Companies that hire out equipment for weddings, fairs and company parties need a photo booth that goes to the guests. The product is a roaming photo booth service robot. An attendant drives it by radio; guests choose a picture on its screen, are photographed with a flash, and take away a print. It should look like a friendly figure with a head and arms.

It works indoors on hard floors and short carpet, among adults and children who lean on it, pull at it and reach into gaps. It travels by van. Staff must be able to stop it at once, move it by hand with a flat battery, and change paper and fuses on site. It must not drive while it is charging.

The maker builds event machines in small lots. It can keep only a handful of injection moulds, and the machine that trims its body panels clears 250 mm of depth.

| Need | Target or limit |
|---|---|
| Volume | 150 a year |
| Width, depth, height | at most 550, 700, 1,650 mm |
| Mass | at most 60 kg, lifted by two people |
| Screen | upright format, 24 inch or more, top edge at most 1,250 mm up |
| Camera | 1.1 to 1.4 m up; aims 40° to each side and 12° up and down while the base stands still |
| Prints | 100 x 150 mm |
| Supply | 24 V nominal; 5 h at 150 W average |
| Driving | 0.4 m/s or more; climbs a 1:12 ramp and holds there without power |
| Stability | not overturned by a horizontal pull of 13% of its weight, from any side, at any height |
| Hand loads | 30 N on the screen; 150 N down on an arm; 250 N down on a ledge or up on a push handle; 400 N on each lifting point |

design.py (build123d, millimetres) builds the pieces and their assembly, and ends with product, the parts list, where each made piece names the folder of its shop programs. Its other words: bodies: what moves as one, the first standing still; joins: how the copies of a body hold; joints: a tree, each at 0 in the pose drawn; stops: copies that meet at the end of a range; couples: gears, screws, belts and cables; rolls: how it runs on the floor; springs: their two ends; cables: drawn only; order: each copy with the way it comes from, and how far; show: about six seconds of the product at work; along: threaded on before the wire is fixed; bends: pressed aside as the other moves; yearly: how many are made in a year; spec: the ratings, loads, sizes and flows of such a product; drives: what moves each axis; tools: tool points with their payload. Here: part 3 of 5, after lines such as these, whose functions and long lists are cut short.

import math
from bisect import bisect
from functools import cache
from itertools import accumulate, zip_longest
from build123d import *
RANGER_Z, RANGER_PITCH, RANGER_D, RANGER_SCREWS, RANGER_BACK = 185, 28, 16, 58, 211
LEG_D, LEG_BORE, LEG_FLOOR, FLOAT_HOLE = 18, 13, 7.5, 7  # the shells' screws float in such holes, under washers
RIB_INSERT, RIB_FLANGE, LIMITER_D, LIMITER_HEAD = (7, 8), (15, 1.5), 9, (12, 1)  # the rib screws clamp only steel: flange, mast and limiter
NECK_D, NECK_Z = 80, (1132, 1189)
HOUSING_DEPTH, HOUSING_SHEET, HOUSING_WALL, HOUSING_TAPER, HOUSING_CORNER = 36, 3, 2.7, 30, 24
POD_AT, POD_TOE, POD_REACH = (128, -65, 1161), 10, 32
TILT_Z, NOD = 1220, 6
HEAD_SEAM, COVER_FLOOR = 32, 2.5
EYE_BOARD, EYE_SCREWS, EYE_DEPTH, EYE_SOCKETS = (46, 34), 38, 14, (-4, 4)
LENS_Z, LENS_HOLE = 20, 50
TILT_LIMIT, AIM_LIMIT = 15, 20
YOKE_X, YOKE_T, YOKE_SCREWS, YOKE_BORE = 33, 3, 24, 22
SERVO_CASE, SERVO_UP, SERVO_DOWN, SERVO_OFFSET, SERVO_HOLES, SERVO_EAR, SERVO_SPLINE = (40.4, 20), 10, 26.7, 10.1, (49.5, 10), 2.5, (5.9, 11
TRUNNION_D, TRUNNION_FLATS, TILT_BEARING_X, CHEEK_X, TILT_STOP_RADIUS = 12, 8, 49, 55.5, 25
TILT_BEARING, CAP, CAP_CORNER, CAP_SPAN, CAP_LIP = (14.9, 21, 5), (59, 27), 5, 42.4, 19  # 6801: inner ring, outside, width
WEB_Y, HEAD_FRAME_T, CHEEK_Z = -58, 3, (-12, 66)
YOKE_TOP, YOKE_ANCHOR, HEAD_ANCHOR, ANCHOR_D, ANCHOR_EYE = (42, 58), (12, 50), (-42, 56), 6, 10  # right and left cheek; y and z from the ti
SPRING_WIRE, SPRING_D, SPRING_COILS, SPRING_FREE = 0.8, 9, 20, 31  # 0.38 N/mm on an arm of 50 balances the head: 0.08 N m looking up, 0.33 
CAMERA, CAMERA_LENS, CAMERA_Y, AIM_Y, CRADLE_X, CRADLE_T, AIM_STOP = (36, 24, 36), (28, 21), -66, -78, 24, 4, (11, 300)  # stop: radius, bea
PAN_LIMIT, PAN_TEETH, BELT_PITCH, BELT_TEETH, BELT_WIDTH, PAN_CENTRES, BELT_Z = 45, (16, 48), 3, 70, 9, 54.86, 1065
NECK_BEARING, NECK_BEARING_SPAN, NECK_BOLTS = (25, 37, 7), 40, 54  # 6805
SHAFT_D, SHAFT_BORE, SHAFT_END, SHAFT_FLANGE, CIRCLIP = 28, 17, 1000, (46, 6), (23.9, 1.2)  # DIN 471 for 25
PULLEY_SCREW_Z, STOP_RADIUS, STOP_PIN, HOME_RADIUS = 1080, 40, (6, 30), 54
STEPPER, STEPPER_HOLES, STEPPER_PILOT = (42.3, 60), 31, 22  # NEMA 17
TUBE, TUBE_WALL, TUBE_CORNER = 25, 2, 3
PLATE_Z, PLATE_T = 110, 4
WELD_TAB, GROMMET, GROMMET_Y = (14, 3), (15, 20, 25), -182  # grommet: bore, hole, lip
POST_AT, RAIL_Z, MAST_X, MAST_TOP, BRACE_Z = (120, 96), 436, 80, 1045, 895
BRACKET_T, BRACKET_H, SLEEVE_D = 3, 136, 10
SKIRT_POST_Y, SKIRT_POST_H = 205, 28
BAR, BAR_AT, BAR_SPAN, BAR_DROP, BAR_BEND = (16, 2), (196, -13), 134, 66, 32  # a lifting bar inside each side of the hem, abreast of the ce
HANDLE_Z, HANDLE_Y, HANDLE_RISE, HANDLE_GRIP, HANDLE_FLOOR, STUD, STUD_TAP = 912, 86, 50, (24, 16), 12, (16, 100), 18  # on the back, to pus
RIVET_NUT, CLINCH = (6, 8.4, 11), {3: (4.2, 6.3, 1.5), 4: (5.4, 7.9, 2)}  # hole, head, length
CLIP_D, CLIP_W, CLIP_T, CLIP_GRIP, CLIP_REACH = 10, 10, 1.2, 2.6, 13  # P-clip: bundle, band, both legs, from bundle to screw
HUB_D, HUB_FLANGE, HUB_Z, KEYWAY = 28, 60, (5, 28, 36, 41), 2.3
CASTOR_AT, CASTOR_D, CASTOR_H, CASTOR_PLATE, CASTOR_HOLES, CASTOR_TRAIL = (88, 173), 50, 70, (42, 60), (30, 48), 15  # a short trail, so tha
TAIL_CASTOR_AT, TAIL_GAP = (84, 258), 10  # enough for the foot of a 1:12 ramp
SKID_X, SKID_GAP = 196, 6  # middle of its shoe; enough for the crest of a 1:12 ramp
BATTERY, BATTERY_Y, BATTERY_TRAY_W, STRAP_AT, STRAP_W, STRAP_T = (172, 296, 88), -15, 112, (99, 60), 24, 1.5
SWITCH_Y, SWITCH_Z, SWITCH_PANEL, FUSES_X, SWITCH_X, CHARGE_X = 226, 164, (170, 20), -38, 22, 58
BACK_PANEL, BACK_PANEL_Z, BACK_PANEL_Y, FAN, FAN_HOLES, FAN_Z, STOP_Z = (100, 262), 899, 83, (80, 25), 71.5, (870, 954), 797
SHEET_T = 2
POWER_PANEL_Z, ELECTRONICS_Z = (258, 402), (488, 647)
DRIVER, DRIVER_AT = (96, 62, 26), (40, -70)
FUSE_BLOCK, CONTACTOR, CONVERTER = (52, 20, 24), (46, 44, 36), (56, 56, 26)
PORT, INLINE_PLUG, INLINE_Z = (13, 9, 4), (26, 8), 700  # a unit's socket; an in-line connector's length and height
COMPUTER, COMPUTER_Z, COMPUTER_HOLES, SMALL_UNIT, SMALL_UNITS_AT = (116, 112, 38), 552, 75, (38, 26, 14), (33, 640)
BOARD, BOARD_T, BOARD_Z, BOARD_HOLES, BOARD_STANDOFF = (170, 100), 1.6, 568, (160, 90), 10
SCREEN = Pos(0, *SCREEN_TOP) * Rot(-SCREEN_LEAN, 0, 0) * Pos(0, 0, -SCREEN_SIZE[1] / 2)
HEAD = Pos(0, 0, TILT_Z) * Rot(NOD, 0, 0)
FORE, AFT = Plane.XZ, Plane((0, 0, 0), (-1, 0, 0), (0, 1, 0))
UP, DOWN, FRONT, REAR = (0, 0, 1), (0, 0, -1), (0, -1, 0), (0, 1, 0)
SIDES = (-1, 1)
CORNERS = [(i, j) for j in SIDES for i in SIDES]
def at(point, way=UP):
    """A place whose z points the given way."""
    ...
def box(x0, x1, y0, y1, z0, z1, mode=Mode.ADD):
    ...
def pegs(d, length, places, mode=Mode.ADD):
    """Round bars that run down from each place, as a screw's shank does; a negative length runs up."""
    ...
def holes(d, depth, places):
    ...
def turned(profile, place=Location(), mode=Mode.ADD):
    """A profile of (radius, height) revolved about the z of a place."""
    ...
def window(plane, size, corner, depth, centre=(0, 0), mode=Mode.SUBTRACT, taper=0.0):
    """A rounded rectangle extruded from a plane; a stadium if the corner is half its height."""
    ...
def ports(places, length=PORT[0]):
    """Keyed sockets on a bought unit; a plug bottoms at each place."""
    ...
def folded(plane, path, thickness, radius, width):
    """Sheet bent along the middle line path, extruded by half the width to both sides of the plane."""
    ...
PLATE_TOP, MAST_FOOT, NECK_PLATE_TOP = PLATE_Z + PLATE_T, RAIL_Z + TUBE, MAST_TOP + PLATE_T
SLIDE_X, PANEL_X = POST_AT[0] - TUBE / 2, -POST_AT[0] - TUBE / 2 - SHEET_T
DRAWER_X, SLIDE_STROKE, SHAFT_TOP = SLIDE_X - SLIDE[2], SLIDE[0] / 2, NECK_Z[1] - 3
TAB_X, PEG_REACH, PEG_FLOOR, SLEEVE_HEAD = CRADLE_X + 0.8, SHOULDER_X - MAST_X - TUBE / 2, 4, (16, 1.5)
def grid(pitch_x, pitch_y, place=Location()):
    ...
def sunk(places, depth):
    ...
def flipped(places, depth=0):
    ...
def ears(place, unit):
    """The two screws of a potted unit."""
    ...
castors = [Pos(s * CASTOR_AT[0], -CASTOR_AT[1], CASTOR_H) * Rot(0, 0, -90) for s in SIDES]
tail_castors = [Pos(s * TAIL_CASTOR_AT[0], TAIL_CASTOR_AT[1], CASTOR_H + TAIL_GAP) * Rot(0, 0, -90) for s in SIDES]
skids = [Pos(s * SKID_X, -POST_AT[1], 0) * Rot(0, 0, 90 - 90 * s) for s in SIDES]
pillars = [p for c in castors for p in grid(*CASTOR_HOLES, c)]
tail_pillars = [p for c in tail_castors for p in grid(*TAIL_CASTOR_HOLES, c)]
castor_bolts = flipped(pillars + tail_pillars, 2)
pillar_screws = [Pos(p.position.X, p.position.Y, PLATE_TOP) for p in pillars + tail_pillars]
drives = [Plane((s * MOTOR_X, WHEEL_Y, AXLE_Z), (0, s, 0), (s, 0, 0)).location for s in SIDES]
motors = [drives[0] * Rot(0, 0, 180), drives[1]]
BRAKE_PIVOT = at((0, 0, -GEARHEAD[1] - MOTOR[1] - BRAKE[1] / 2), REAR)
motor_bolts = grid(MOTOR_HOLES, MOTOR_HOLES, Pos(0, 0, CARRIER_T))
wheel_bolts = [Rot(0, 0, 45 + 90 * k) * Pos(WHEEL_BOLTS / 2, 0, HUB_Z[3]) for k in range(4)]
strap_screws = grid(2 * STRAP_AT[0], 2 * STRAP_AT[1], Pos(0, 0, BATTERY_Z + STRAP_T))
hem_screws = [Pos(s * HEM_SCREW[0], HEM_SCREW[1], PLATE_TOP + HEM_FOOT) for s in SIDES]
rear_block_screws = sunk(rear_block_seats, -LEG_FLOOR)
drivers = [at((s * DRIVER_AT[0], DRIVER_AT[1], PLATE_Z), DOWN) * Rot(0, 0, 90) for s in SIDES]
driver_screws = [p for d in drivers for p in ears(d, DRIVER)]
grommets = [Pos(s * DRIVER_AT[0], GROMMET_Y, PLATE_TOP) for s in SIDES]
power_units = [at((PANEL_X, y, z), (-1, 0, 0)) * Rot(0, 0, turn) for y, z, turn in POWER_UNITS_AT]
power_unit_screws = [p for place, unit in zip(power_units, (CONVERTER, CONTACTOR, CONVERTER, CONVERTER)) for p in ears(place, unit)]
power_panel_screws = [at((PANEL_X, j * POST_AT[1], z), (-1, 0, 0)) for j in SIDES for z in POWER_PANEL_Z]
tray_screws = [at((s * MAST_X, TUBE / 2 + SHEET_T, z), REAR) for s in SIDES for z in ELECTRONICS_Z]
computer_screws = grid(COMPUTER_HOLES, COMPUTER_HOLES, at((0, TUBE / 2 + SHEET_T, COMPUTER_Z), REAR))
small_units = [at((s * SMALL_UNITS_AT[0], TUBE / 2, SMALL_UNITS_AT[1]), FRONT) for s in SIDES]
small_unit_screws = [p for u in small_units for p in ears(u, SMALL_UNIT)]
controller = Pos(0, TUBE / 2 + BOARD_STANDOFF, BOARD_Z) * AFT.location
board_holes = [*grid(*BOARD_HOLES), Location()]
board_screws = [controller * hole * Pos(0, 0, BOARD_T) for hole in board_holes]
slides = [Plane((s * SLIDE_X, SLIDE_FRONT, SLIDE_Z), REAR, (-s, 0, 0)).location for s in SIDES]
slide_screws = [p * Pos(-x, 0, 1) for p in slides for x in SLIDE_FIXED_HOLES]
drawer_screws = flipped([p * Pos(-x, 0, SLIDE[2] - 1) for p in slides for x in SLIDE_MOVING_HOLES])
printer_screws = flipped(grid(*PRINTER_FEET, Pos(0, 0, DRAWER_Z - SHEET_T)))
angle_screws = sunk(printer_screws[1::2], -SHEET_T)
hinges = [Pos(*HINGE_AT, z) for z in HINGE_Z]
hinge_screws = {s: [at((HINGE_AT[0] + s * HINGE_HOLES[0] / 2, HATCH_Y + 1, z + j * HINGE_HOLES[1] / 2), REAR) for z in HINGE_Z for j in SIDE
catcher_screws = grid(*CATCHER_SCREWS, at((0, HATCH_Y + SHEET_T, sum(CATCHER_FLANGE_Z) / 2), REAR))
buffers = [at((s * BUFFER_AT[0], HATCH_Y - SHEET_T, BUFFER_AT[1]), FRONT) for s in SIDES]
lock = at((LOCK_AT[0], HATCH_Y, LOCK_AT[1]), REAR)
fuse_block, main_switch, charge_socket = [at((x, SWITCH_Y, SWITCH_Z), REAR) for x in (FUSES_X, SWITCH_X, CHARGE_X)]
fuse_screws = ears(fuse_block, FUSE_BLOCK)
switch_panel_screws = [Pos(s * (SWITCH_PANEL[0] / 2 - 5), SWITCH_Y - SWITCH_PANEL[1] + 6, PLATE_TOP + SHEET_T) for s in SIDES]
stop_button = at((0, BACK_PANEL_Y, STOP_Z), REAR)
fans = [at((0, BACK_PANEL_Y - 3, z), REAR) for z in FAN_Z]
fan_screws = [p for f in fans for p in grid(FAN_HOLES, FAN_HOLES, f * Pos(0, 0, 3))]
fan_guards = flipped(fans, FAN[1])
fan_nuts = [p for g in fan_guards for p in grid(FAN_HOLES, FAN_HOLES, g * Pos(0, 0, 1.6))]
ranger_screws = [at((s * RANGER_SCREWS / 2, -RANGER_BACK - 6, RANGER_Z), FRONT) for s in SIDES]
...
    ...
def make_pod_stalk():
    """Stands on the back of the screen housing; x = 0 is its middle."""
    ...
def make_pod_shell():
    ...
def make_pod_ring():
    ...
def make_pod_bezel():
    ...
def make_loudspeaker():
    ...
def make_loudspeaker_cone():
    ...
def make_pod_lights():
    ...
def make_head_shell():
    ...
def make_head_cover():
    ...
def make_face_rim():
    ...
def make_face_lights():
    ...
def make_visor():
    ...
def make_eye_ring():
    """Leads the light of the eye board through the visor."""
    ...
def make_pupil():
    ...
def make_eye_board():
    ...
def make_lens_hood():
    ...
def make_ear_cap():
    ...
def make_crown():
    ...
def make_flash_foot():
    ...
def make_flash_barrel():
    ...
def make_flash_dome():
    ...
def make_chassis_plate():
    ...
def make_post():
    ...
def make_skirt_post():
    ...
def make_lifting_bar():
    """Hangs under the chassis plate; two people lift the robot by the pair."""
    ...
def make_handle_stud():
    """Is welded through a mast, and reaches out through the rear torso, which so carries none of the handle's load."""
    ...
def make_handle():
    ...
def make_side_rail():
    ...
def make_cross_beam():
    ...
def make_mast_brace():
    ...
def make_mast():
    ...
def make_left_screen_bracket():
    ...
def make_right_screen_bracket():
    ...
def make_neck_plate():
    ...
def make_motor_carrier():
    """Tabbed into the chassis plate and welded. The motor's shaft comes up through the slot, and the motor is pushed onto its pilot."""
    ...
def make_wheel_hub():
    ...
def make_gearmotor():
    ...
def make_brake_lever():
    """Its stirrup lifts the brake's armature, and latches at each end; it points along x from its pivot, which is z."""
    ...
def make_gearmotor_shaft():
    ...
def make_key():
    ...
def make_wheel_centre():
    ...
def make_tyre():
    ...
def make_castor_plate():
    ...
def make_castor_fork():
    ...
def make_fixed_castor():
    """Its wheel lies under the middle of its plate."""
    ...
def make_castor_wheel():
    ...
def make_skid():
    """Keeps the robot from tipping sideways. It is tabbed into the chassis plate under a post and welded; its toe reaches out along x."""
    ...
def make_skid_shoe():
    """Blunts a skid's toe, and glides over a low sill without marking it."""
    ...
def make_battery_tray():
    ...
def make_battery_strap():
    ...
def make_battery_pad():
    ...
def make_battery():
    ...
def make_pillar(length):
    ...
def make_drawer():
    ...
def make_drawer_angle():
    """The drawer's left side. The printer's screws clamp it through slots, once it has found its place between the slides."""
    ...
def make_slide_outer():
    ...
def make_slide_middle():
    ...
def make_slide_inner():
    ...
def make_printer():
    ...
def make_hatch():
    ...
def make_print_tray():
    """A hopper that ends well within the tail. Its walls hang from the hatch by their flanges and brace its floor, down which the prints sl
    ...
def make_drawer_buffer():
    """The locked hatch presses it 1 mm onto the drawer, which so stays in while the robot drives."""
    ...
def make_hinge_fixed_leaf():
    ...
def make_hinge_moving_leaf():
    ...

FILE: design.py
def panel_body(collar, thread, depth):
    """What goes through a panel hole: a collar in front and a threaded barrel behind."""
    d, h = collar
    turned([(0, h), (d / 2 - 1, h), (d / 2, h - 1), (d / 2, 0), (thread / 2, 0), (thread / 2, -depth), (0, -depth)])


def make_lock_barrel():
    with BuildPart() as barrel:
        panel_body((20, 3), 16, 16)
        holes(11, 20, [Pos(0, 0, 3)])
        holes(13, 2, [Pos(0, 0, 3)])
    return barrel.part


def make_lock_plug():
    with BuildPart() as plug:
        turned([(0, 3), (6.45, 3), (6.45, 1.05), (5.46, 1.05), (5.46, -16.05), (0, -16.05)])
        box(-3, 3, -3, 3, -18.05, -16)
        box(-1, 1, -4, 4, -8, 3, Mode.SUBTRACT)  # keyway
    return plug.part


def make_lock_cam():
    with BuildPart() as cam:
        window(Plane.XY.offset(-16.05), (38, 16), 8, -2, (11, 0), Mode.ADD)
        box(-3, 3, -3, 3, -19, -16, Mode.SUBTRACT)
    return cam.part


def make_switch_panel():
    """Stands on the chassis plate behind the bezel's window, so that the rear skirt comes off without a lead."""
    (width, foot), y, z = SWITCH_PANEL, SWITCH_Y - SHEET_T / 2, PLATE_TOP + SHEET_T / 2
    with BuildPart() as panel:
        folded(Plane.YZ, [(SWITCH_Y - foot, z), (y, z), (y, SWITCH_Z + 15.5)], SHEET_T, SHEET_T, width)
        window(Plane(fuse_block), (FUSE_BLOCK[0] + 0.6, FUSE_BLOCK[1] + 0.6), 1, -SHEET_T)
        holes(22.3, SHEET_T, [main_switch])
        holes(16.3, SHEET_T, [charge_socket])
        holes(CLINCH[4][0], SHEET_T, panel_nuts[-2:])
        holes(4.5, SHEET_T, switch_panel_screws)
    return panel.part


def make_main_switch():
    with BuildPart() as switch:
        panel_body((25, 2.5), 22, 35)
        pegs(17, -2, [Pos(0, 0, 2.5)])
    return switch.part


def make_charge_socket():
    """The female half: its contacts are sleeves, sunk in the insulator."""
    with BuildPart() as socket:
        panel_body((19, 2), 16, 15)
        pegs(16, -5, [Pos(0, 0, 2)])
        holes(13.5, 8, [Pos(0, 0, 7)])
        pegs(12, 8, [Pos(0, 0, 7)])
        box(-1, 1, 5, 6.5, -1, 7, Mode.SUBTRACT)  # keyway
        with Locations((0, 0, 3)), PolarLocations(3.5, 3, 270):
            Cylinder(0.9, 8, mode=Mode.SUBTRACT)
    return socket.part


def make_stop_body():
    with BuildPart() as button:
        panel_body((29.5, 11), 22, 20)
        pegs(16, -9, [Pos(0, 0, 11)])
    return button.part


def make_stop_head():
    with BuildPart() as head:
        turned([(0, 20), (11, 20), (12, 27), (20, 29), (20, 35), (14, 38), (0, 39)])
    return head.part


def make_stop_contacts():
    with BuildPart() as contacts:
        box(-19, 19, -10, 10, -47, -20)
    return contacts.part


def make_fan_frame():
    size, depth = FAN
    with BuildPart() as frame:
        window(Plane.XY, (size, size), 4, -depth, mode=Mode.ADD)
        holes(size - 3.6, depth, [Location()])
        with Locations((0, 0, -1.5)):
            Cylinder(17.5, 3)
            with PolarLocations(0, 2, 45, 180):
                Box(size - 2, 3, 3)
        holes(4.5, depth, grid(FAN_HOLES, FAN_HOLES))
    return frame.part


def make_fan_guard():
    with BuildPart() as guard:
        with BuildSketch():
            for r in (36, 29, 22, 15, 8):
                Circle(r + 0.8)
                Circle(r - 0.8, mode=Mode.SUBTRACT)
            with PolarLocations(0, 2, 45, 180):
                Rectangle(FAN_HOLES * math.sqrt(2), 1.6)
            with GridLocations(FAN_HOLES, FAN_HOLES, 2, 2):
                Circle(4)
                Circle(2.3, mode=Mode.SUBTRACT)
        extrude(amount=1.6)
    return guard.part


def make_fan_rotor():
    with BuildPart() as rotor:
        pegs(35, 20, [Pos(0, 0, -3)])
        with Locations((0, 0, -13.5)), PolarLocations(26, 7):
            Box(20, 20, 1.2, rotation=(45, 0, 0))
    return rotor.part


# ---------------------------------------------------------------- electrics

def make_power_panel():
    (z0, z1), plane = POWER_PANEL_Z, Plane(at((PANEL_X, 0, sum(POWER_PANEL_Z) / 2), (-1, 0, 0)))
    with BuildPart() as panel:
        window(plane, (2 * POST_AT[1] + TUBE, z1 - z0 + 24), 6, -SHEET_T, mode=Mode.ADD)
        holes(4.5, SHEET_T, power_panel_screws)
        holes(CLINCH[4][0], SHEET_T, panel_nuts)
    return panel.part


def make_electronics_tray():
    z0, z1 = ELECTRONICS_Z
    with BuildPart() as tray:
        window(AFT.offset(TUBE / 2), (2 * MAST_X + TUBE + 5, z1 - z0 + 24), 6, SHEET_T, (0, (z0 + z1) / 2), Mode.ADD)
        holes(4.5, SHEET_T, tray_screws + computer_screws)
        holes(4.2, 20, board_screws)
        holes(CLINCH[3][0], SHEET_T, module_nuts)
    return tray.part


def potted_unit(size, screw, sockets, strip=None, fins=0):
    """strip: the name and length of a socket for several plugs."""
    length, width, height = size
    with BuildPart() as unit:
        window(Plane.XY, (length, width), 3, height, mode=Mode.ADD)
        window(Plane.XY, (length + 20, 14), 4, 2, mode=Mode.ADD)
        holes(screw + 0.5, 2, ears(Location(), size))
        for name, place in sockets.items():
            ports([place], strip[1] if strip and name == strip[0] else PORT[0])
        if fins:
            with Locations((0, 0, height)), GridLocations(0, 7, 1, fins):
                Box(length - 36, 3, 10, mode=Mode.SUBTRACT)
    return unit.part


def make_motor_driver():
    return potted_unit(DRIVER, 4, DRIVER_PORTS, fins=7)


def make_fuse_block():
    """Sits in the switch panel; the fuses are under its lid."""
    length, width, depth = FUSE_BLOCK
    with BuildPart() as block:
        window(Plane.XY, (length, width), 2, -depth, mode=Mode.ADD)
        window(Plane.XY, (length + 20, width + 2), 4, 2, mode=Mode.ADD)
        window(Plane.XY, (length - 2, width - 2), 2, 9, mode=Mode.ADD)
        for s in SIDES:  # notches to lift the lid by
            box(-8, 8, s * (width / 2 - 3), s * width, 2, 5, Mode.SUBTRACT)
        holes(4.5, 2, ears(Location(), FUSE_BLOCK))
        ports(FUSE_PORTS.values(), 11)
    return block.part


def make_contactor():
    return potted_unit(CONTACTOR, 4, CONTACTOR_PORTS, ("drivers", 20))


def make_converter():
    return potted_unit(CONVERTER, 4, CONVERTER_PORTS, ("out", 36), 7)


def make_small_unit():
    return potted_unit(SMALL_UNIT, 3, SMALL_UNIT_PORTS, ("out", 24))


def make_inline_plug(poles):
    """A mated pair of latching connectors on a self-adhesive base; the leads run along y."""
    (length, height), width = INLINE_PLUG, 2.5 * poles + 3
    with BuildPart() as pair:
        box(-width / 2, width / 2, -length / 2, length / 2, 0, height)
        box(-width, width, -0.2, 0.2, height - 0.5, height, Mode.SUBTRACT)
        box(-2, 2, -7, 5, height - 0.5, height + 1.5)  # latch
    return pair.part


def make_grommet():
    bore, hole, lip = (d / 2 for d in GROMMET)
    with BuildPart() as grommet:
        turned([(bore, 2), (lip - 1, 2), (lip, 0), (hole, 0), (hole, -PLATE_T), (hole + 1, -PLATE_T), (hole - 1, -PLATE_T - 4), (bore, -PLATE_T - 4)])
    return grommet.part


def make_computer():
    with BuildPart() as case:
        window(Plane.XY, COMPUTER[:2], 8, COMPUTER[2], mode=Mode.ADD)
        ports(COMPUTER_PORTS.values())
        holes(4, -7, grid(COMPUTER_HOLES, COMPUTER_HOLES))  # VESA 75
        with Locations((-15, 0, COMPUTER[2])), GridLocations(0, 6, 1, 11):
            Box(50, 2.5, 4, mode=Mode.SUBTRACT)
    return case.part


def make_controller_board():
    with BuildPart() as board:
        window(Plane.XY, BOARD, 3, BOARD_T, mode=Mode.ADD)
        holes(3.2, -BOARD_T, board_holes)
    return board.part


def make_ranger():
    with BuildPart() as ranger:
        window(Plane.XY, (RANGER_SCREWS + 12, 22), 4, -8, mode=Mode.ADD)
        cans = [Pos(s * RANGER_PITCH / 2, 0, 9.5) for s in SIDES]
        pegs(RANGER_D, 9.5, cans)
        holes(RANGER_D - 2, 0.8, cans)
        holes(3, 8, [Pos(s * RANGER_SCREWS / 2, 0, 0) for s in SIDES])
    return ranger.part


def make_flash_lamp():
    with BuildPart() as lamp:
        turned([(0, 0), (23, 0), (23, 3), (15, 3), (15, 22), (11, 22), (10, 24), (0, 24)])
        holes(3.4, 3, [flash_lamp.inverse() * p for p in lamp_screws])
    return lamp.part


# ---------------------------------------------------------------- head pan

BEARING_FOOT = MAST_TOP - NECK_BEARING_SPAN
PAN_RADII = [teeth * BELT_PITCH / (2 * math.pi) for teeth in PAN_TEETH]
BELT_LAND, BELT_BACK = 0.38, 0.8  # HTD 3M, inside and outside the pitch line
HOUSING_FLANGE, HOUSING_LIP = 8, 34
HOUSING_PROFILE = [(22.5, BEARING_FOOT - 3), (23, BEARING_FOOT - 2.5), (23, MAST_TOP - HOUSING_FLANGE), (31.5, MAST_TOP - HOUSING_FLANGE), (32, MAST_TOP - HOUSING_FLANGE + 0.5), (32, MAST_TOP)]
SPACER = (33.5, NECK_BEARING[1] - 0.2, NECK_BEARING_SPAN - 2 * NECK_BEARING[2])
SHAFT_PROFILE = [(NECK_BEARING[0] / 2 - 1, SHAFT_END), (NECK_BEARING[0] / 2, SHAFT_END + 1), (NECK_BEARING[0] / 2, MAST_TOP), (SHAFT_D / 2 - 0.3, MAST_TOP), (SHAFT_D / 2, MAST_TOP + 0.3),
                 (SHAFT_D / 2, SHAFT_TOP - SHAFT_FLANGE[1]), (SHAFT_FLANGE[0] / 2, SHAFT_TOP - SHAFT_FLANGE[1]), (SHAFT_FLANGE[0] / 2, SHAFT_TOP)]


def make_bearing_housing():
    r = NECK_BEARING[1] / 2
    with BuildPart() as housing:
        turned([(HOUSING_LIP / 2, BEARING_FOOT - 3), *HOUSING_PROFILE, (r + 0.5, MAST_TOP), (r, MAST_TOP - 0.5), (r, BEARING_FOOT), (HOUSING_LIP / 2, BEARING_FOOT)])
        holes(4, PLATE_T + HOUSING_FLANGE, neck_bolts)
    return housing.part


def make_bearing_spacer():
    return ring(*SPACER)


def make_neck_shaft():
    groove = (BEARING_FOOT - CIRCLIP[1] - 0.1, BEARING_FOOT)
    with BuildPart() as shaft:
        turned([(SHAFT_BORE / 2, SHAFT_END + 1), (SHAFT_BORE / 2 + 1, SHAFT_END), *SHAFT_PROFILE, (SHAFT_BORE / 2, SHAFT_TOP)])  # eased where the cables enter
        turned([(CIRCLIP[0] / 2, groove[0]), (15, groove[0]), (15, groove[1]), (CIRCLIP[0] / 2, groove[1])], mode=Mode.SUBTRACT)
        holes(4, 12, pulley_screws + sunk(yoke_screws, 1))
    return shaft.part


def make_circlip():
    bore, thickness = CIRCLIP
    with BuildPart() as clip:
        with BuildSketch():
            with Locations((0, 0.5)):
                Circle(bore / 2 + 2.5)
            with Locations((0, -bore / 2 - 1.9)):
                RectangleRounded(11, 4.6, 2)
                with GridLocations(6.4, 0, 2, 1):
                    Circle(1, mode=Mode.SUBTRACT)
                Rectangle(2, 8, mode=Mode.SUBTRACT)
            Circle(bore / 2, mode=Mode.SUBTRACT)
        extrude(amount=thickness)
    return clip.part


def belt_point(s, out):
    """The point s along the belt from where it leaves the motor's pulley, out beyond its pitch line; x runs from the motor to the neck."""
    r1, r2 = PAN_RADII
    a = math.asin((r1 - r2) / PAN_CENTRES)
    run, wrap = PAN_CENTRES * math.cos(a), r2 * (math.pi - 2 * a)
    if s < run:
        return (r1 + out) * math.sin(a) + s * math.cos(a), (r1 + out) * math.cos(a) - s * math.sin(a)
    if s < run + wrap:
        t = math.pi / 2 - a - (s - run) / r2
        return PAN_CENTRES + (r2 + out) * math.cos(t), (r2 + out) * math.sin(t)
    s -= run + wrap
    if s < run:
        return PAN_CENTRES + (r2 + out) * math.sin(a) - s * math.cos(a), -(r2 + out) * math.cos(a) - s * math.sin(a)
    t = a - math.pi / 2 - (s - run) / r1
    return (r1 + out) * math.cos(t), (r1 + out) * math.sin(t)


def make_belt():
    tooth = ((-0.95, 0), (-0.65, 0.9), (0, 1.15), (0.65, 0.9), (0.95, 0))
    r1, r2 = (r + BELT_BACK for r in PAN_RADII)
    a = math.asin((r1 - r2) / PAN_CENTRES)
    one, two = (r1 * math.sin(a), r1 * math.cos(a)), (PAN_CENTRES + r2 * math.sin(a), r2 * math.cos(a))
    with BuildPart() as belt:
        with BuildSketch():
            with BuildLine():
                Line(one, two)
                ThreePointArc(two, (PAN_CENTRES + r2, 0), (two[0], -two[1]))
                Line((two[0], -two[1]), (one[0], -one[1]))
                ThreePointArc((one[0], -one[1]), (-r1, 0), one)
            make_face()
            Polygon(*[belt_point((k + 0.5) * BELT_PITCH + u, -BELT_LAND - h) for k in range(BELT_TEETH) for u, h in tooth][::-1], align=None, mode=Mode.SUBTRACT)
        extrude(amount=BELT_WIDTH / 2, both=True)
    return belt.part


def toothed_rim(which, tooth):
    """A pulley's teeth between two flanges, in step with that tooth of the belt."""
    r, half = PAN_RADII[which] - BELT_LAND, BELT_WIDTH / 2 + 0.5
    x, y = belt_point((tooth + 0.5) * BELT_PITCH, 0)
    with BuildSketch(Plane.XY.offset(BELT_Z)) as rim:
        Circle(r)
        with PolarLocations(r - 0.2, PAN_TEETH[which], 90 + math.degrees(math.atan2(y, x - which * PAN_CENTRES))):
            Circle(1.02, mode=Mode.SUBTRACT)
    extrude(rim.sketch, half, both=True)
    pegs(2 * r + 5, 1.5, [Pos(0, 0, BELT_Z + half + 1.5), Pos(0, 0, BELT_Z - half)])


MAGNET_SEAT = Pos(0, HOME_RADIUS, NECK_PLATE_TOP + 5)
PULLEY_SET_SCREW = at((7, 0, BELT_Z - 9), (1, 0, 0))


def make_neck_pulley():
    """With an arm for the stop pin and the home magnet."""
    z = MAGNET_SEAT.position.Z
    with BuildPart() as pulley:
        toothed_rim(1, 30)
        pegs(SHAFT_D + 12, PULLEY_SCREW_Z + 7 - z, [Pos(0, 0, PULLEY_SCREW_Z + 7)])
        with BuildSketch(Plane.XY.offset(z)) as arm:
            Polygon((-19, 0), (19, 0), (16, STOP_RADIUS - 4), (7, HOME_RADIUS + 7), (-7, HOME_RADIUS + 7), (-16, STOP_RADIUS - 4), align=None)
            fillet(arm.vertices().filter_by_position(Axis.Y, 1, 100), 6)
        extrude(amount=4.5)
        pegs(16, stop_pin.position.Z - z, [stop_pin])
        holes(*STOP_PIN, [stop_pin])
        holes(6.1, -3, [MAGNET_SEAT])
        holes(SHAFT_D + 0.2, 40, [Pos(0, 0, PULLEY_SCREW_Z + 7)])
        holes(4.5, 8, pulley_screws)
        holes(8, -3, pulley_screws)
    return pulley.part


def make_motor_pulley():
    with BuildPart() as pulley:
        toothed_rim(0, BELT_TEETH - 3)
        pegs(15, 6, [Pos(0, 0, BELT_Z - 6)])
        holes(5, 30, [Pos(0, 0, BELT_Z + 10)])
        holes(3, 8, [PULLEY_SET_SCREW * Pos(0, 0, 1)])
    return pulley.part


def make_stepper():
    size, length = STEPPER
    with BuildPart() as motor:
        box(-size / 2, size / 2, -size / 2, size / 2, -length, 0)
        chamfer(motor.edges().filter_by(Axis.Z), 4.5)
        pegs(STEPPER_PILOT, -2, [Location()])
        holes(5.04, 22, [Pos(0, 0, 2)])
        holes(3, 4.5, grid(STEPPER_HOLES, STEPPER_HOLES))
    return motor.part


def make_stepper_shaft():
    with BuildPart() as shaft:
        pegs(4.99, 43.95, [Pos(0, 0, 24)])
        box(2, 3, -3, 3, 9, 24, Mode.SUBTRACT)
    return shaft.part


# ---------------------------------------------------------------- head tilt and camera

YOKE_TAPS = [servo * place for servo, depth in zip(servos, (17, 17 - SERVO_EAR)) for place in sunk(servo_screws, depth)]


def make_yoke():
    """Its right cheek holds the servo; its left one stands out by the servo's ears, for the idle bearing, and anchors the balance spring."""
    x, foot, (right, left) = YOKE_X - YOKE_T / 2, NECK_Z[1] + YOKE_T / 2, YOKE_TOP
    with BuildPart() as yoke:
        folded(Plane.XZ, [(-x, TILT_Z + right), (-x, foot), (x + SERVO_EAR, foot), (x + SERVO_EAR, TILT_Z + left)], YOKE_T, YOKE_T, 38)
        window(Plane(servos[0]), (SERVO_CASE[0] + 0.6, SERVO_CASE[1] + 0.6), 1, -YOKE_T, (-SERVO_OFFSET, 0))
        window(Plane(servos[0]), (6, 5), 1, -YOKE_T, (SERVO_CASE[0] / 2 - SERVO_OFFSET - 0.3, 0))  # for its lead
        holes(3, YOKE_T, YOKE_TAPS)
        holes(4.5, YOKE_T, yoke_screws)
        holes(4.2, YOKE_T, anchors[:1])
        holes(YOKE_BORE, YOKE_T, [Pos(0, 0, NECK_Z[1] + YOKE_T)])
    return yoke.part


def make_servo():
    d, collar, _ = SERVO_SPLINE
    with BuildPart() as servo:
        window(Plane.XY.offset(-SERVO_DOWN), SERVO_CASE, 1.5, SERVO_DOWN + SERVO_UP, (-SERVO_OFFSET, 0), Mode.ADD)
        window(Plane.XY, (54.5, 18.5), 1.5, SERVO_EAR, (-SERVO_OFFSET, 0), Mode.ADD)
        pegs(13, 2, [Pos(0, 0, collar)])
        holes(4.4, 20, servo_screws)
        holes(d + 0.06, 8, [Pos(0, 0, collar)])
    return servo.part


def spline(play=0.0):
    """The outline of a standard servo's 25-tooth spline."""
    tip, root = SERVO_SPLINE[0] / 2 + play, SPLINE_ROOT / 2 + play
    return [(r * math.cos(math.radians(14.4 * k + a)), r * math.sin(math.radians(14.4 * k + a))) for k in range(25) for r, a in ((root, -5.6), (tip, -1.6), (tip, 1.6), (root, 5.6))]


def splined(z0, z1, play, mode):
    with BuildSketch(Plane.XY.offset(z0)) as section:
        Polygon(*spline(play), align=None)
    extrude(section.sketch, z1 - z0, mode=mode)


def make_servo_output():
    d, collar, tip = SERVO_SPLINE
    with BuildPart() as output:
        pegs(d, 7.95, [Pos(0, 0, collar)])
        splined(collar, tip, 0, Mode.ADD)
        holes(3, 8, [Pos(0, 0, tip)])
    return output.part


TRUNNION_Z = (SERVO_SPLINE[1] + 0.4, TILT_BEARING_X - YOKE_X, CHEEK_X - YOKE_X, CHEEK_X + HEAD_FRAME_T - 0.2 - YOKE_X)
SPLINE_ROOT, SPLINE_PLAY, TRUNNION_COLLAR = 5.4, 0.02, 14.6


def trunnion_body(bore):
    """Runs in a bearing, and carries the head frame on two flats."""
    r, (z0, z1, z2, z3) = TRUNNION_D / 2, TRUNNION_Z
    turned([(bore / 2, z0), (TRUNNION_COLLAR / 2, z0), (TRUNNION_COLLAR / 2, z1), (r, z1), (r, z3 - 0.3), (r - 0.3, z3), (bore / 2, z3)])
    for s in SIDES:
        box(s * TRUNNION_FLATS / 2, s * TRUNNION_D, -TRUNNION_D, TRUNNION_D, z2, z3, Mode.SUBTRACT)


def make_trunnion():
    """Sits on the servo's spline."""
    with BuildPart() as trunnion:
        trunnion_body(3.4)
        splined(TRUNNION_Z[0], SERVO_SPLINE[2], SPLINE_PLAY, Mode.SUBTRACT)
    return trunnion.part


def make_idle_trunnion():
    with BuildPart() as trunnion:
        trunnion_body(3)
    return trunnion.part


CAP_Z = (SERVO_EAR, TRUNNION_Z[1] - 0.5, TRUNNION_Z[1] + TILT_BEARING[2], TRUNNION_Z[2] - 0.5)  # feet, bridge, lip, top
CAP_SEAT = TILT_BEARING[1] - 0.01  # N7


def make_bearing_cap():
    """Holds a bearing of the head, and the screw that ends its tilt; the right one bridges the servo."""
    r, (feet, bridge, lip, top) = CAP_SEAT / 2, CAP_Z
    with BuildPart() as cap:
        window(Plane.XY.offset(feet), CAP, CAP_CORNER, top - feet, (-SERVO_OFFSET, 0), Mode.ADD)
        box(-SERVO_OFFSET - CAP_SPAN / 2, -SERVO_OFFSET + CAP_SPAN / 2, -CAP[1], CAP[1], 0, bridge, Mode.SUBTRACT)
        turned([(0, bridge), (r + 0.5, bridge), (r, bridge + 0.5), (r, lip), (CAP_LIP / 2, lip), (CAP_LIP / 2, top), (0, top)], mode=Mode.SUBTRACT)
        holes(3.4, 20, servo_screws)
        holes(6.2, -10, servo_screws)
        holes(4, top - bridge, [tilt_stop])
    return cap.part


def make_head_frame():
    """A channel whose cheeks reach up past the camera's window. Its forks open downward, and the stop screws keep it in them."""
    t, y, cheek, tab, (low, high) = HEAD_FRAME_T, WEB_Y + HEAD_FRAME_T / 2, CHEEK_X + HEAD_FRAME_T / 2, TAB_X + HEAD_FRAME_T / 2, CHEEK_Z
    with BuildPart() as frame:
        folded(Plane.XY.offset((low + high) / 2), [(-cheek, 16), (-cheek, y), (cheek, y), (cheek, 16)], t, t, high - low)
        with BuildSketch(Plane.YZ):
            Polygon((WEB_Y + 16, high), (16, TILT_STOP_RADIUS + 10), (16, high), align=None)
            SlotArc(Edge.make_circle(TILT_STOP_RADIUS, start_angle=89 - TILT_LIMIT, end_angle=91 + TILT_LIMIT), 7.2)  # hard stops of the tilt
        extrude(amount=CHEEK_X + t, both=True, mode=Mode.SUBTRACT)
        box(1 + t - CHEEK_X, CHEEK_X - t - 1, WEB_Y, WEB_Y + t, high - 1, high + 10)
        with BuildSketch(AFT.offset(WEB_Y)) as web:
            Polygon((-80, high + 6), (80, high + 6), (80, 88), (58, 132), (-58, 132), (-80, 88), align=None)
            fillet(web.vertices(), 6)
        extrude(amount=t)
        window(AFT.offset(WEB_Y), (64, 70), 4, t, (0, 13))  # for the camera
        window(AFT.offset(WEB_Y), (76, 36), 12, t, (0, 102))  # for the leads
        for s in SIDES:
            folded(Plane.XY.offset(LENS_Z - 4), [(s * 36, y), (s * tab, y), (s * tab, AIM_Y - 6)], t, t, 26)
        with BuildSketch(Plane.YZ):  # slots that end the camera's aim
            with Locations((AIM_Y, LENS_Z)):
                SlotArc(Edge.make_circle(AIM_STOP[0], start_angle=AIM_STOP[1] + 1 - AIM_LIMIT, end_angle=AIM_STOP[1] - 1 + AIM_LIMIT), 3.4)
        extrude(amount=TAB_X + t, both=True, mode=Mode.SUBTRACT)
        box(-60, 60, -TRUNNION_FLATS / 2 - 0.05, TRUNNION_FLATS / 2 + 0.05, low, TRUNNION_D / 2, Mode.SUBTRACT)  # forks for the trunnions
        holes(4.5, -t, frame_inserts)
        holes(4.3, -5, aim_pivots)
        holes(4.2, t, [HEAD.inverse() * anchors[1]])
    return frame.part


def make_spring_anchor():
    r, tip = ANCHOR_D / 2, ANCHOR_EYE + 3
    with BuildPart() as anchor:
        turned([(0, -10), (1.6, -10), (2, -9.6), (2, 0), (r, 0), (r, tip), (0, tip)])  # M4
        for s in SIDES:
            box(-r, r, s, s * r, ANCHOR_EYE - 5, tip, Mode.SUBTRACT)
        holes(3, ANCHOR_D, [at((0, r, ANCHOR_EYE), REAR)])
    return anchor.part


def make_balance_spring():
    """Is hooked into the eyes of its anchors, and pulls the head's top back."""
    return ring(SPRING_D - 2 * SPRING_WIRE, SPRING_D, SPRING_FITTED)


CAMERA_FOOT = at((0, CAMERA_Y, LENS_Z - CAMERA[2] / 2), DOWN)


def make_camera_cradle():
    """Pivots close behind the lens, which so looks past the hood at every aim."""
    x, foot = CRADLE_X - CRADLE_T / 2, LENS_Z - CAMERA[2] / 2 - CRADLE_T / 2
    with BuildPart() as cradle:
        folded(Plane.XZ.offset(-AIM_Y - 7), [(-x, LENS_Z + 8), (-x, foot), (x, foot), (x, LENS_Z + 8)], CRADLE_T, CRADLE_T, 26)
        holes(4, CRADLE_T, aim_pivots)
        holes(3, CRADLE_T, aim_stops)
        holes(6.6, -CRADLE_T, [CAMERA_FOOT])  # 1/4-20 camera screw
    return cradle.part


def make_camera():
    (w, depth, h), (d, length) = CAMERA, CAMERA_LENS
    with BuildPart() as camera:
        window(AFT.offset(CAMERA_Y - depth / 2), (w, h), 3, depth, (0, LENS_Z), Mode.ADD)
        turned([(0, 0), (d / 2 - 2, 0), (d / 2 - 2, 4), (d / 2, 4), (d / 2, length), (d / 2 - 2, length), (d / 2 - 5, length - 2), (6, length - 2), (5, length - 4), (0, length - 3)],
               at((0, CAMERA_Y - depth / 2, LENS_Z), FRONT))
        ports([CAMERA_PORT])
        holes(6.35, 6, [CAMERA_FOOT])
    return camera.part


# ---------------------------------------------------------------- standard parts

def ring(bore, outside, height):
    with BuildPart() as part:
        with BuildSketch():
            Circle(outside / 2)
            if bore:
                Circle(bore / 2, mode=Mode.SUBTRACT)
        extrude(amount=height)
    return part.part


def screw(d, length, head, key):
    """head: its outline as (radius, height); key: across the flats of its socket."""
    top = head[-1][1]
    with BuildPart() as part:
        turned([(0, -length), (0.39 * d, -length), (d / 2, 0.12 * d - length), (d / 2, 0), *head, (0, top)])
        with BuildSketch(Plane.XY.offset(top)):
            RegularPolygon(key / 2, 6, major_radius=False)
        extrude(amount=-0.6 * top, mode=Mode.SUBTRACT)
    return part.part


@cache
def cap_screw(d, length):
    r, key = {3: (2.75, 2.5), 4: (3.5, 3), 5: (4.25, 4), 6: (5, 5), 8: (6.5, 6)}[d]
    return screw(d, length, [(r, 0), (r, 0.9 * d), (r - 0.1 * d, d)], key)


@cache
def button_screw(d, length):
    return screw(d, length, [(0.95 * d, 0), (0.95 * d, 0.08 * d), (0.8 * d, 0.33 * d), (0.42 * d, 0.55 * d)], 0.62 * d)


@cache
def tapping_screw(d, length):
    return screw(d, length, [(0.95 * d, 0), (0.95 * d, 0.45 * d), (0.55 * d, 0.75 * d)], 0.6 * d)


@cache
def nut(d, flats, height, collar=0.0):
    with BuildPart() as part:
        with BuildSketch():
            RegularPolygon(flats / 2, 6, major_radius=False)
        extrude(amount=height)
        if collar:
            pegs(flats - 1, -collar, [Pos(0, 0, height)])
        holes(d, -height - collar, [Location()])
    return part.part


@cache
def plug(bore, outside, length):
    """A sleeve that runs down from z = 0: an insert, a set screw, a sensor."""
    with BuildPart() as part:
        pegs(outside, length, [Location()])
        if bore:
            holes(bore, length, [Location()])
    return part.part


@cache
def clinch_nut(d):
    shank, outside, height = CLINCH[d]
    with BuildPart() as part:
        turned([(d / 2, -0.9), (shank / 2, -0.9), (shank / 2, 0), (outside / 2, 0), (outside / 2, height), (d / 2, height)])
    return part.part


def make_rivet_nut():
    hole, head, length = RIVET_NUT
    with BuildPart() as part:
        turned([(2.35, 0), (head / 2, 0), (hole / 2, (hole - head) / 2), (hole / 2, -length), (2, -length), (2, -5), (2.35, -5)])
    return part.part


def make_cable_clip():
    """The cables run along y; the screw is at +x."""
    r, bend = (CLIP_D + CLIP_T) / 2, 1 + CLIP_T / 2
    eye, upper, end = r + CLIP_T / 2, CLIP_GRIP - CLIP_T / 2, CLIP_REACH + CLIP_W / 2
    fall = math.degrees(math.asin((eye - upper - bend) / (r + bend)))
    heel = (r + bend) * math.cos(math.radians(fall))
    with BuildPart() as clip:
        with BuildLine(Plane.XZ) as path:
            Line((end, CLIP_T / 2), (0, CLIP_T / 2))
            CenterArc((0, eye), r, -90, -270 - fall)
            CenterArc((heel, upper + bend), bend, 180 - fall, 90 + fall)
            Line((heel, upper), (end, upper))
        with BuildSketch(Plane((end, 0, CLIP_T / 2), REAR, (-1, 0, 0))):
            Rectangle(CLIP_W, CLIP_T)
        sweep(path=path.line)
        holes(4.4, -5, [Pos(CLIP_REACH, 0, 0)])
        fillet(clip.edges().filter_by(Axis.Z).group_by(Axis.X)[-1], 0.4 * CLIP_W)
    return clip.part


def outer_ring(shoulder, outside, width):
    r, inner = outside / 2, shoulder / 2 + 0.05
    with BuildPart() as part:
        turned([(inner, 0.3), (r - 1.6, 0.3), (r - 1.6, 0), (r, 0), (r, width), (r - 1.6, width), (r - 1.6, width - 0.3), (inner, width - 0.3)])
    return part.part


# ---------------------------------------------------------------- assembly

HERE = Location()
tilt_bearings = [s * Pos(0, 0, TILT_BEARING_X - YOKE_X) for s in servos]
trunnions = [s * Rot(0, 0, 90 + side * NOD) for s, side in zip(servos, SIDES)]
trunnion_washers = [s * Pos(0, 0, CHEEK_X + HEAD_FRAME_T - YOKE_X) for s in servos]
neck_bearings = [Pos(0, 0, z) for z in (BEARING_FOOT, MAST_TOP - NECK_BEARING[2])]
motor_pulley = Pos(0, -PAN_CENTRES, 0)
home_sensor = Pos(0, HOME_RADIUS, NECK_PLATE_TOP + 3.5)
tail_wheels = [place * Pos(CASTOR_TRAIL, 0, 0) for place in tail_castors]
brake_levers = [motor * BRAKE_PIVOT for motor in motors]
straps = [Pos(0, s * STRAP_AT[1], 0) for s in SIDES]
opposite = [HERE, Rot(0, 0, 180)]

if __name__ == "__main__":
    converter, small_unit = make_converter(), make_small_unit()

    def each(places, piece, frame=HERE):
        return [frame * place * piece for place in places]

    def both(frames, places):
        return [frame * place for frame in frames for place in places]

    assembly = Compound(children=[
        HERE * make_chassis_plate(),  # Chassis plate-1
        *each([Pos(i * POST_AT[0], j * POST_AT[1], PLATE_TOP) * Rot(0, 0, 90 + 90 * i) for i, j in CORNERS], make_post()),  # Post
        *each([at((s * POST_AT[0], -POST_AT[1] - TUBE / 2 - 5, RAIL_Z + TUBE / 2), REAR) for s in SIDES], make_side_rail()),  # Side rail
        at((-SLIDE_X, 0, RAIL_Z + TUBE / 2), (1, 0, 0)) * make_cross_beam(),  # Cross beam-1
        *each([Pos(s * MAST_X, 0, MAST_FOOT) for s in SIDES], make_mast()),  # Mast
        Plane((TUBE / 2 - MAST_X, 0, BRACE_Z), DOWN, (1, 0, 0)).location * make_mast_brace(),  # Mast brace-1
        SCREEN * make_right_screen_bracket(),  # Right screen bracket-1
        SCREEN * make_left_screen_bracket(),  # Left screen bracket-1
        HERE * make_neck_plate(),  # Neck plate-1
        *each([Pos(s * POST_AT[0], SKIRT_POST_Y, PLATE_TOP) for s in SIDES], make_skirt_post()),  # Skirt post
        *each([Pos(s * BAR_AT[0], BAR_AT[1], PLATE_Z) for s in SIDES], make_lifting_bar()),  # Lifting bar
        *each(skids, make_skid()),  # Skid
        *each(sunk(skids, -SKID_GAP), make_skid_shoe()),  # Skid shoe
        *each(handle_seats, make_handle_stud()),  # Handle stud
        *each(shoulder_pins, make_shoulder_pin()),  # Shoulder pin
        *each(rivet_nuts, make_rivet_nut()),  # Rivet nut
        *each([seat * Pos(-CLIP_REACH, 0, 0) for seat in clip_seats], make_cable_clip()),  # Cable clip
        *each(sunk(clip_seats, -CLIP_GRIP), button_screw(4, 12)),  # Clip screw
        *each(castors, make_castor_plate()),  # Castor plate
        *each(castors, make_castor_fork()),  # Castor fork
        *each(castors, make_castor_wheel()),  # Castor wheel
        *each(tail_castors, make_fixed_castor()),  # Tail castor
        *each(tail_wheels, make_castor_wheel()),  # Tail wheel
        *each(castor_bolts, cap_screw(6, 16)),  # Castor bolt
        *each(pillars, make_pillar(PLATE_Z - CASTOR_H)),  # Pillar
        *each(tail_pillars, make_pillar(PLATE_Z - CASTOR_H - TAIL_GAP)),  # Tail pillar
        *each(pillar_screws, screw(6, 16, [(5, 0), (5, 1.5)], 3)),  # Pillar screw
        *each(drives, make_motor_carrier()),  # Motor carrier
        *each(motors, make_gearmotor()),  # Gearmotor
        *each(drives, make_gearmotor_shaft()),  # Gearmotor shaft
        *each(brake_levers, make_brake_lever()),  # Brake lever
        *each(both(drives, motor_bolts), cap_screw(5, 12)),  # Motor bolt
        *each(drives, make_key()),  # Key
        *each(drives, make_wheel_hub()),  # Wheel hub
        *each(drives, make_wheel_centre()),  # Wheel centre
        *each(drives, make_tyre()),  # Tyre
        *each(both(drives, wheel_bolts), cap_screw(5, 12)),  # Wheel bolt
        *each(sunk(drives, -HUB_Z[3]), ring(6.6, 22, 2)),  # Axle washer
        *each(sunk(drives, -HUB_Z[3] - 2), cap_screw(6, 16)),  # Axle screw
        *each(drivers, make_motor_driver()),  # Motor driver
        *each(driver_screws, button_screw(4, 6)),  # Driver screw
        *each(grommets, make_grommet()),  # Grommet
        HERE * make_battery_tray(),  # Battery tray-1
        HERE * make_battery(),  # Battery-1
        *each(straps, make_battery_pad()),  # Battery pad
        *each(straps, make_battery_strap()),  # Battery strap
        *each(strap_screws, cap_screw(5, 10)),  # Strap screw
        HERE * make_power_panel(),  # Power panel-1
        *each(panel_nuts, clinch_nut(4)),  # Panel nut
        *each(power_panel_screws, button_screw(4, 12)),  # Panel screw
        power_units[0] * converter,  # Converter 24 V-1
        power_units[1] * make_contactor(),  # Contactor-1
        power_units[2] * converter,  # Converter 12 V-1
        power_units[3] * converter,  # Converter 6 V-1
        *each(power_unit_screws + fuse_screws, button_screw(4, 6)),  # Unit screw
        HERE * make_switch_panel(),  # Switch panel-1
        *each(switch_panel_screws, button_screw(4, 6)),  # Switch panel screw
        fuse_block * make_fuse_block(),  # Fuse block-1
        *each(slides, make_slide_outer()),  # Slide outer
        *each(slides, make_slide_middle()),  # Slide middle
        *each(slides, make_slide_inner()),  # Slide inner
        *each(slide_screws, button_screw(4, 12)),  # Slide screw
        HERE * make_drawer(),  # Drawer-1
        HERE * make_drawer_angle(),  # Drawer angle-1
        *each(drawer_nuts, clinch_nut(4)),  # Drawer nut
        *each(drawer_screws, button_screw(4, 5)),  # Drawer screw
        HERE * make_printer(),  # Printer-1
        *each(printer_screws[::2], button_screw(4, 8)),  # Printer screw
        *each(angle_screws, button_screw(4, 10)),  # Angle screw
        HERE * make_electronics_tray(),  # Electronics tray-1
        *each(tray_screws, button_screw(4, 12)),  # Tray screw
        computer * make_computer(),  # Computer-1
        *each(computer_screws, button_screw(4, 8)),  # Computer screw
        small_units[0] * small_unit,  # Amplifier-1
        small_units[1] * small_unit,  # Radio receiver-1
        *each(module_nuts, clinch_nut(3)),  # Module nut
        *each(small_unit_screws, button_screw(3, 6)),  # Module screw
        *each(sunk(board_screws, BOARD_T + BOARD_STANDOFF), ring(3, 4.2, BOARD_STANDOFF)),  # Board standoff
        controller * make_controller_board(),  # Controller board-1
        *each(board_screws, button_screw(3, 6)),  # Board screw
        HERE * make_bearing_housing(),  # Bearing housing-1
        *each(neck_bolts, button_screw(4, 12)),  # Neck bolt
        *each(neck_bearings, outer_ring(28.8, *NECK_BEARING[1:])),  # Neck bearing outer
        *each(neck_bearings, ring(NECK_BEARING[0], 28.8, NECK_BEARING[2])),  # Neck bearing inner
        Pos(0, 0, BEARING_FOOT + NECK_BEARING[2]) * make_bearing_spacer(),  # Bearing spacer-1
        HERE * make_neck_shaft(),  # Neck shaft-1
        Pos(0, 0, BEARING_FOOT - CIRCLIP[1]) * make_circlip(),  # Circlip-1
        HERE * make_neck_pulley(),  # Neck pulley-1
        *each(pulley_screws, cap_screw(4, 10)),  # Pulley screw
        stop_pin * plug(0, *STOP_PIN),  # Stop pin-1
        MAGNET_SEAT * ring(0, 6, 3),  # Home magnet-1
        home_sensor * plug(0, 8, 20),  # Home sensor-1
        *each(sunk([home_sensor], 3.5) + sunk([home_sensor], 7.5 + PLATE_T), nut(8, 13, 4)),  # Sensor nut
        stepper * make_stepper(),  # Stepper-1
        stepper * make_stepper_shaft(),  # Stepper shaft-1
        *each(stepper_screws, cap_screw(3, 8)),  # Stepper screw
        motor_pulley * make_motor_pulley(),  # Motor pulley-1
        motor_pulley * PULLEY_SET_SCREW * plug(0, 3, 5),  # Set screw-1
        Pos(0, -PAN_CENTRES, BELT_Z) * Rot(0, 0, 90) * make_belt(),  # Belt-1
        HERE * make_front_skirt(),  # Front skirt-1
        HERE * make_rear_skirt(),  # Rear skirt-1
        HERE * make_tail_cap(),  # Tail cap-1
        HERE * make_left_hem_block(),  # Left hem block-1
        HERE * make_right_hem_block(),  # Right hem block-1
        *each(hem_screws, ring(5.3, 10, 1)),  # Hem washer
        *each(sunk(hem_screws, -1), cap_screw(5, 16)),  # Hem screw
        HERE * make_left_rear_block(),  # Left rear block-1
        HERE * make_right_rear_block(),  # Right rear block-1
        *each(rear_block_screws, ring(4.3, 9, 0.8)),  # Rear block washer
        *each(sunk(rear_block_screws, -0.8), button_screw(4, 20)),  # Rear block screw
        *each(opposite, make_skirt_tab()),  # Skirt tab
        HERE * make_front_waist_rib(),  # Front waist rib-1
        HERE * make_rear_waist_rib(),  # Rear waist rib-1
        *each(rib_inserts[0] + rib_inserts[1], make_rib_insert()),  # Rib insert
        *each(rib_limiters[0] + rib_limiters[1], limiter(6, LIMITER_D, LEG_FLOOR, LIMITER_HEAD)),  # Rib limiter
        *each(rib_washers, ring(5.3, 10, 1)),  # Rib washer
        *each(sunk(rib_washers, -1), cap_screw(5, 45)),  # Rib screw
        HERE * make_lamp_tray(),  # Lamp tray-1
        HERE * make_lamp_strip(),  # Lamp strip-1
        HERE * make_ranger_mount(),  # Ranger mount-1
        at((0, -RANGER_BACK, RANGER_Z), FRONT) * make_ranger(),  # Ranger-1
        *each(ranger_screws, cap_screw(3, 12)),  # Ranger screw
        HERE * make_service_bezel(),  # Service bezel-1
        main_switch * make_main_switch(),  # Main switch-1
        charge_socket * make_charge_socket(),  # Charge socket-1
        main_switch * Pos(0, 0, -SHEET_T - 3) * nut(22, 25, 3),  # Switch nut-1
        charge_socket * Pos(0, 0, -SHEET_T - 3) * nut(16, 19, 3),  # Socket nut-1
        HERE * make_hatch(),  # Hatch-1
        HERE * make_print_tray(),  # Print tray-1
        *each(hinges, make_hinge_fixed_leaf()),  # Hinge fixed leaf
        *each(hinges, make_hinge_moving_leaf()),  # Hinge moving leaf
        *each(hinge_screws[-1], tapping_screw(2.9, 9.5)),  # Hinge screw
        *each(hatch_nuts, clinch_nut(3)),  # Hatch nut
        *each(hinge_screws[1], button_screw(3, 5)),  # Hatch screw
        *each(catcher_screws, button_screw(3, 6)),  # Print tray screw
        *each(buffers, make_drawer_buffer()),  # Drawer buffer
        lock * make_lock_barrel(),  # Lock barrel-1
        lock * Pos(0, 0, -SHEET_T - 3) * nut(16, 19, 3),  # Lock nut-1
        lock * make_lock_plug(),  # Lock plug-1
        lock * make_lock_cam(),  # Lock cam-1
        *each([place * Rot(0, 180, 0) for place in shoulders], make_shoulder_mount()),  # Shoulder mount
        *each(shoulders, make_shoulder_cover()),  # Shoulder cover
        HERE * make_left_arm(),  # Left arm-1
        HERE * make_right_arm(),  # Right arm-1
        *each(sunk(shoulder_bolts, -SLEEVE_HEAD[1]), cap_screw(6, 45)),  # Shoulder bolt
        *each(shoulder_bolts, limiter(6.4, SLEEVE_D, PEG_FLOOR + TUBE, SLEEVE_HEAD)),  # Crush sleeve
        *each(flipped(shoulder_bolts, PEG_FLOOR + TUBE), ring(6.6, 22, 2)),  # Shoulder washer
        *each(flipped(shoulder_bolts, PEG_FLOOR + TUBE + 2), nut(6, 10, 5.2, 1.8)),  # Shoulder nut
        HERE * make_front_torso(),  # Front torso-1
        HERE * make_rear_torso(),  # Rear torso-1
        *each(opposite, make_torso_tab()),  # Torso tab
        HERE * make_chest_rib(),  # Chest rib-1
        HERE * make_left_chest_post(),  # Left chest post-1
        HERE * make_right_chest_post(),  # Right chest post-1
        HERE * make_back_panel(),  # Back panel-1
        at((0, HANDLE_Y, HANDLE_Z), REAR) * make_handle(),  # Handle-1
        *each(sunk(handle_seats, -HANDLE_FLOOR), cap_screw(8, 25)),  # Handle screw
        HERE * make_front_collar(),  # Front collar-1
        HERE * make_rear_collar(),  # Rear collar-1
        *each(fans, make_fan_frame()),  # Fan frame
        *each(fans, make_fan_rotor()),  # Fan rotor
        *each(fan_screws, button_screw(4, 35)),  # Fan screw
        *each(fan_guards, make_fan_guard()),  # Fan guard
        *each(fan_nuts, nut(4, 7, 3.2, 1.8)),  # Fan nut
        stop_button * make_stop_body(),  # Stop button body-1
        stop_button * make_stop_head(),  # Stop button head-1
        stop_button * Pos(0, 0, -9) * ring(22, 29, 6),  # Stop button nut-1
        stop_button * make_stop_contacts(),  # Stop button contacts-1
        SCREEN * make_screen_housing(),  # Screen housing-1
        SCREEN * make_light_frame(),  # Light frame-1
        SCREEN * make_screen_lights(),  # Screen lights-1
        SCREEN * make_touchscreen(),  # Touchscreen-1
        *each(screen_standoffs, make_screen_standoff(), SCREEN),  # Screen standoff
        *each(rim_screws, button_screw(4, 8), SCREEN),  # Rim screw
        *each(vesa_screws, cap_screw(4, 12), SCREEN),  # Screen screw
        screen_plug * make_inline_plug(7),  # Screen connector-1
        back_plug * make_inline_plug(5),  # Back connector-1
        head_plug * make_inline_plug(4),  # Head connector-1
        *each([Pos(s * POD_AT[0], 0, 0) for s in SIDES], make_pod_stalk()),  # Pod stalk
        *each(sunk(pod_screws, HOUSING_WALL), plug(4, 5, 6), SCREEN),  # Pod insert
        *each(pod_screws, button_screw(4, 8), SCREEN),  # Pod screw
        *each(pods, make_pod_shell()),  # Pod shell
        *each(pods, make_pod_ring()),  # Pod ring
        *each(pods, make_pod_bezel()),  # Pod bezel
        *each(pods, make_pod_lights()),  # Pod lights
        *each(pods, make_loudspeaker()),  # Loudspeaker
        *each(pods, make_loudspeaker_cone()),  # Loudspeaker cone
        HERE * make_neck_sleeve(),  # Neck sleeve-1
        HERE * make_yoke(),  # Yoke-1
        *each(yoke_screws, cap_screw(4, 12)),  # Yoke screw
        servos[0] * make_servo(),  # Tilt servo-1
        trunnions[0] * make_servo_output(),  # Servo output-1
        trunnions[0] * make_trunnion(),  # Trunnion-1
        trunnions[1] * make_idle_trunnion(),  # Idle trunnion-1
        *each(servos, make_bearing_cap()),  # Bearing cap
        *each(tilt_bearings, outer_ring(*TILT_BEARING)),  # Tilt bearing outer
        *each(tilt_bearings, ring(TRUNNION_D, TILT_BEARING[0], TILT_BEARING[2])),  # Tilt bearing inner
        *each(both(servos, servo_screws), cap_screw(3, 20)),  # Servo screw
        HEAD * make_head_frame(),  # Head frame-1
        *each(both(servos, [tilt_stop]), cap_screw(4, 6)),  # Tilt stop
        *each(trunnion_washers, ring(3.2, 15, 1.2)),  # Trunnion washer
        *each(sunk(trunnion_washers, -1.2), cap_screw(3, 16)),  # Trunnion screw
        *each(anchors, make_spring_anchor()),  # Spring anchor
        *each(flipped(anchors[:1], YOKE_T) + flipped(anchors[1:], HEAD_FRAME_T), nut(4, 7, 3.2, 1.8)),  # Anchor nut
        balance_spring * make_balance_spring(),  # Balance spring-1
        HEAD * make_camera_cradle(),  # Camera cradle-1
        HEAD * make_camera(),  # Camera-1
        HEAD * CAMERA_FOOT * Pos(0, 0, CRADLE_T) * screw(6.35, 9, [(6, 0), (6, 2), (4.5, 3)], 4),  # Camera screw-1
        *each(aim_pivots, ring(4.3, 9, TAB_X - CRADLE_X), HEAD),  # Friction washer
        *each(sunk(aim_pivots, CRADLE_X - TAB_X - HEAD_FRAME_T), ring(4.3, 9, 0.5), HEAD),  # Wave washer
        *each(sunk(aim_pivots, CRADLE_X - TAB_X - HEAD_FRAME_T - 0.5), button_screw(4, 8), HEAD),  # Aim screw
        *each(sunk(aim_stops, CRADLE_T - 8), plug(0, 3, 8), HEAD),  # Aim stop
        HEAD * make_head_shell(),  # Head shell-1
        *each(frame_inserts, plug(4, 5, 6), HEAD),  # Frame insert
        *each(sunk(frame_inserts, -HEAD_FRAME_T), button_screw(4, 8), HEAD),  # Frame screw
        HEAD * make_head_cover(),  # Head cover-1
        *each(cover_inserts, plug(3, 4, 6), HEAD),  # Cover insert
        *each(sunk(cover_inserts, -COVER_FLOOR), cap_screw(3, 8), HEAD),  # Cover screw
        HEAD * make_face_rim(),  # Face rim-1
        HEAD * make_face_lights(),  # Face lights-1
        HEAD * make_visor(),  # Visor-1
        HEAD * make_lens_hood(),  # Lens hood-1
        *each(eyes(), make_eye_ring(), HEAD),  # Eye ring
        *each(eyes(), make_pupil(), HEAD),  # Pupil
        *each(sunk(eyes(), EYE_DEPTH + BOARD_T), make_eye_board(), HEAD),  # Eye board
        *each(both(eyes(), eye_screws), tapping_screw(2.2, 6.5), HEAD),  # Eye screw
        *each(ear_caps, make_ear_cap(), HEAD),  # Ear cap
        HEAD * make_crown(),  # Crown-1
        HEAD * make_flash_foot(),  # Flash foot-1
        HEAD * make_flash_barrel(),  # Flash barrel-1
        HEAD * flash_mouth * make_flash_dome(),  # Flash dome-1
        HEAD * flash_lamp * make_flash_lamp(),  # Flash lamp-1
        *each(lamp_screws, tapping_screw(2.9, 9.5), HEAD),  # Lamp screw
        *each(flash_inserts, plug(4, 5, 6), HEAD),  # Flash insert
        *each(flash_screws, cap_screw(4, 40), HEAD),  # Flash screw
    ])


# ---------------------------------------------------------------- product

def copies(name, *numbers):
    """copies("Post", 4) is Post-1 to Post-4; with two numbers, from the first to the second."""
    return [f"{name}-{k}" for k in range(numbers[0] if len(numbers) > 1 else 1, numbers[-1] + 1)]


def ones(*names, k=1):
    return [f"{name}-{k}" for name in names]


def point(place, *offset):
    return [round(v, 3) for v in (place * Pos(*offset) if offset else place).position]


def way(place):
    return [round(v, 5) for v in Plane(place).z_dir]


def made(material, finish, *names):
    return {name: {"folder": name.lower().replace(" ", "_"), "material": material, "finish": finish} for name in names}


def standard(label, *names, **more):
    return {name: {"bought": label, **more} for name in names}


def unit(label, **parts):
    """The parts of one bought unit: material, finish, grams, and threads if any."""
    return {name.replace("_", " "): {"bought": label, **dict(zip(("material", "finish", "grams", "threads"), entry))} for name, entry in parts.items()}


def threads(d, depth, places, pitch=None, male=False):
    pitch = pitch or {3: 0.5, 4: 0.7, 5: 0.8, 6: 1}[d]
    return [{"male": male, "d": d, "pitch": pitch, "from": point(p), "to": point(p, 0, 0, -depth)} for p in places]


def put(names, origin=None, travel=40, **more):
    return {"put": [names] if isinstance(names, str) else names, **({"from": list(origin), "travel": travel} if origin else {}), **more}


def driven(names, places, frame=HERE, travel=30):
    """Screws, inserts and the like go in along their own axes; those that point the same way in one step."""
    steps = {}
    for name, place in zip(names, places):
        steps.setdefault(tuple(way(frame * place)), []).append(name)
    return [put(alike, origin, travel) for origin, alike in steps.items()]


def group(name, *steps):
    return {"group": name, "steps": list(steps)}
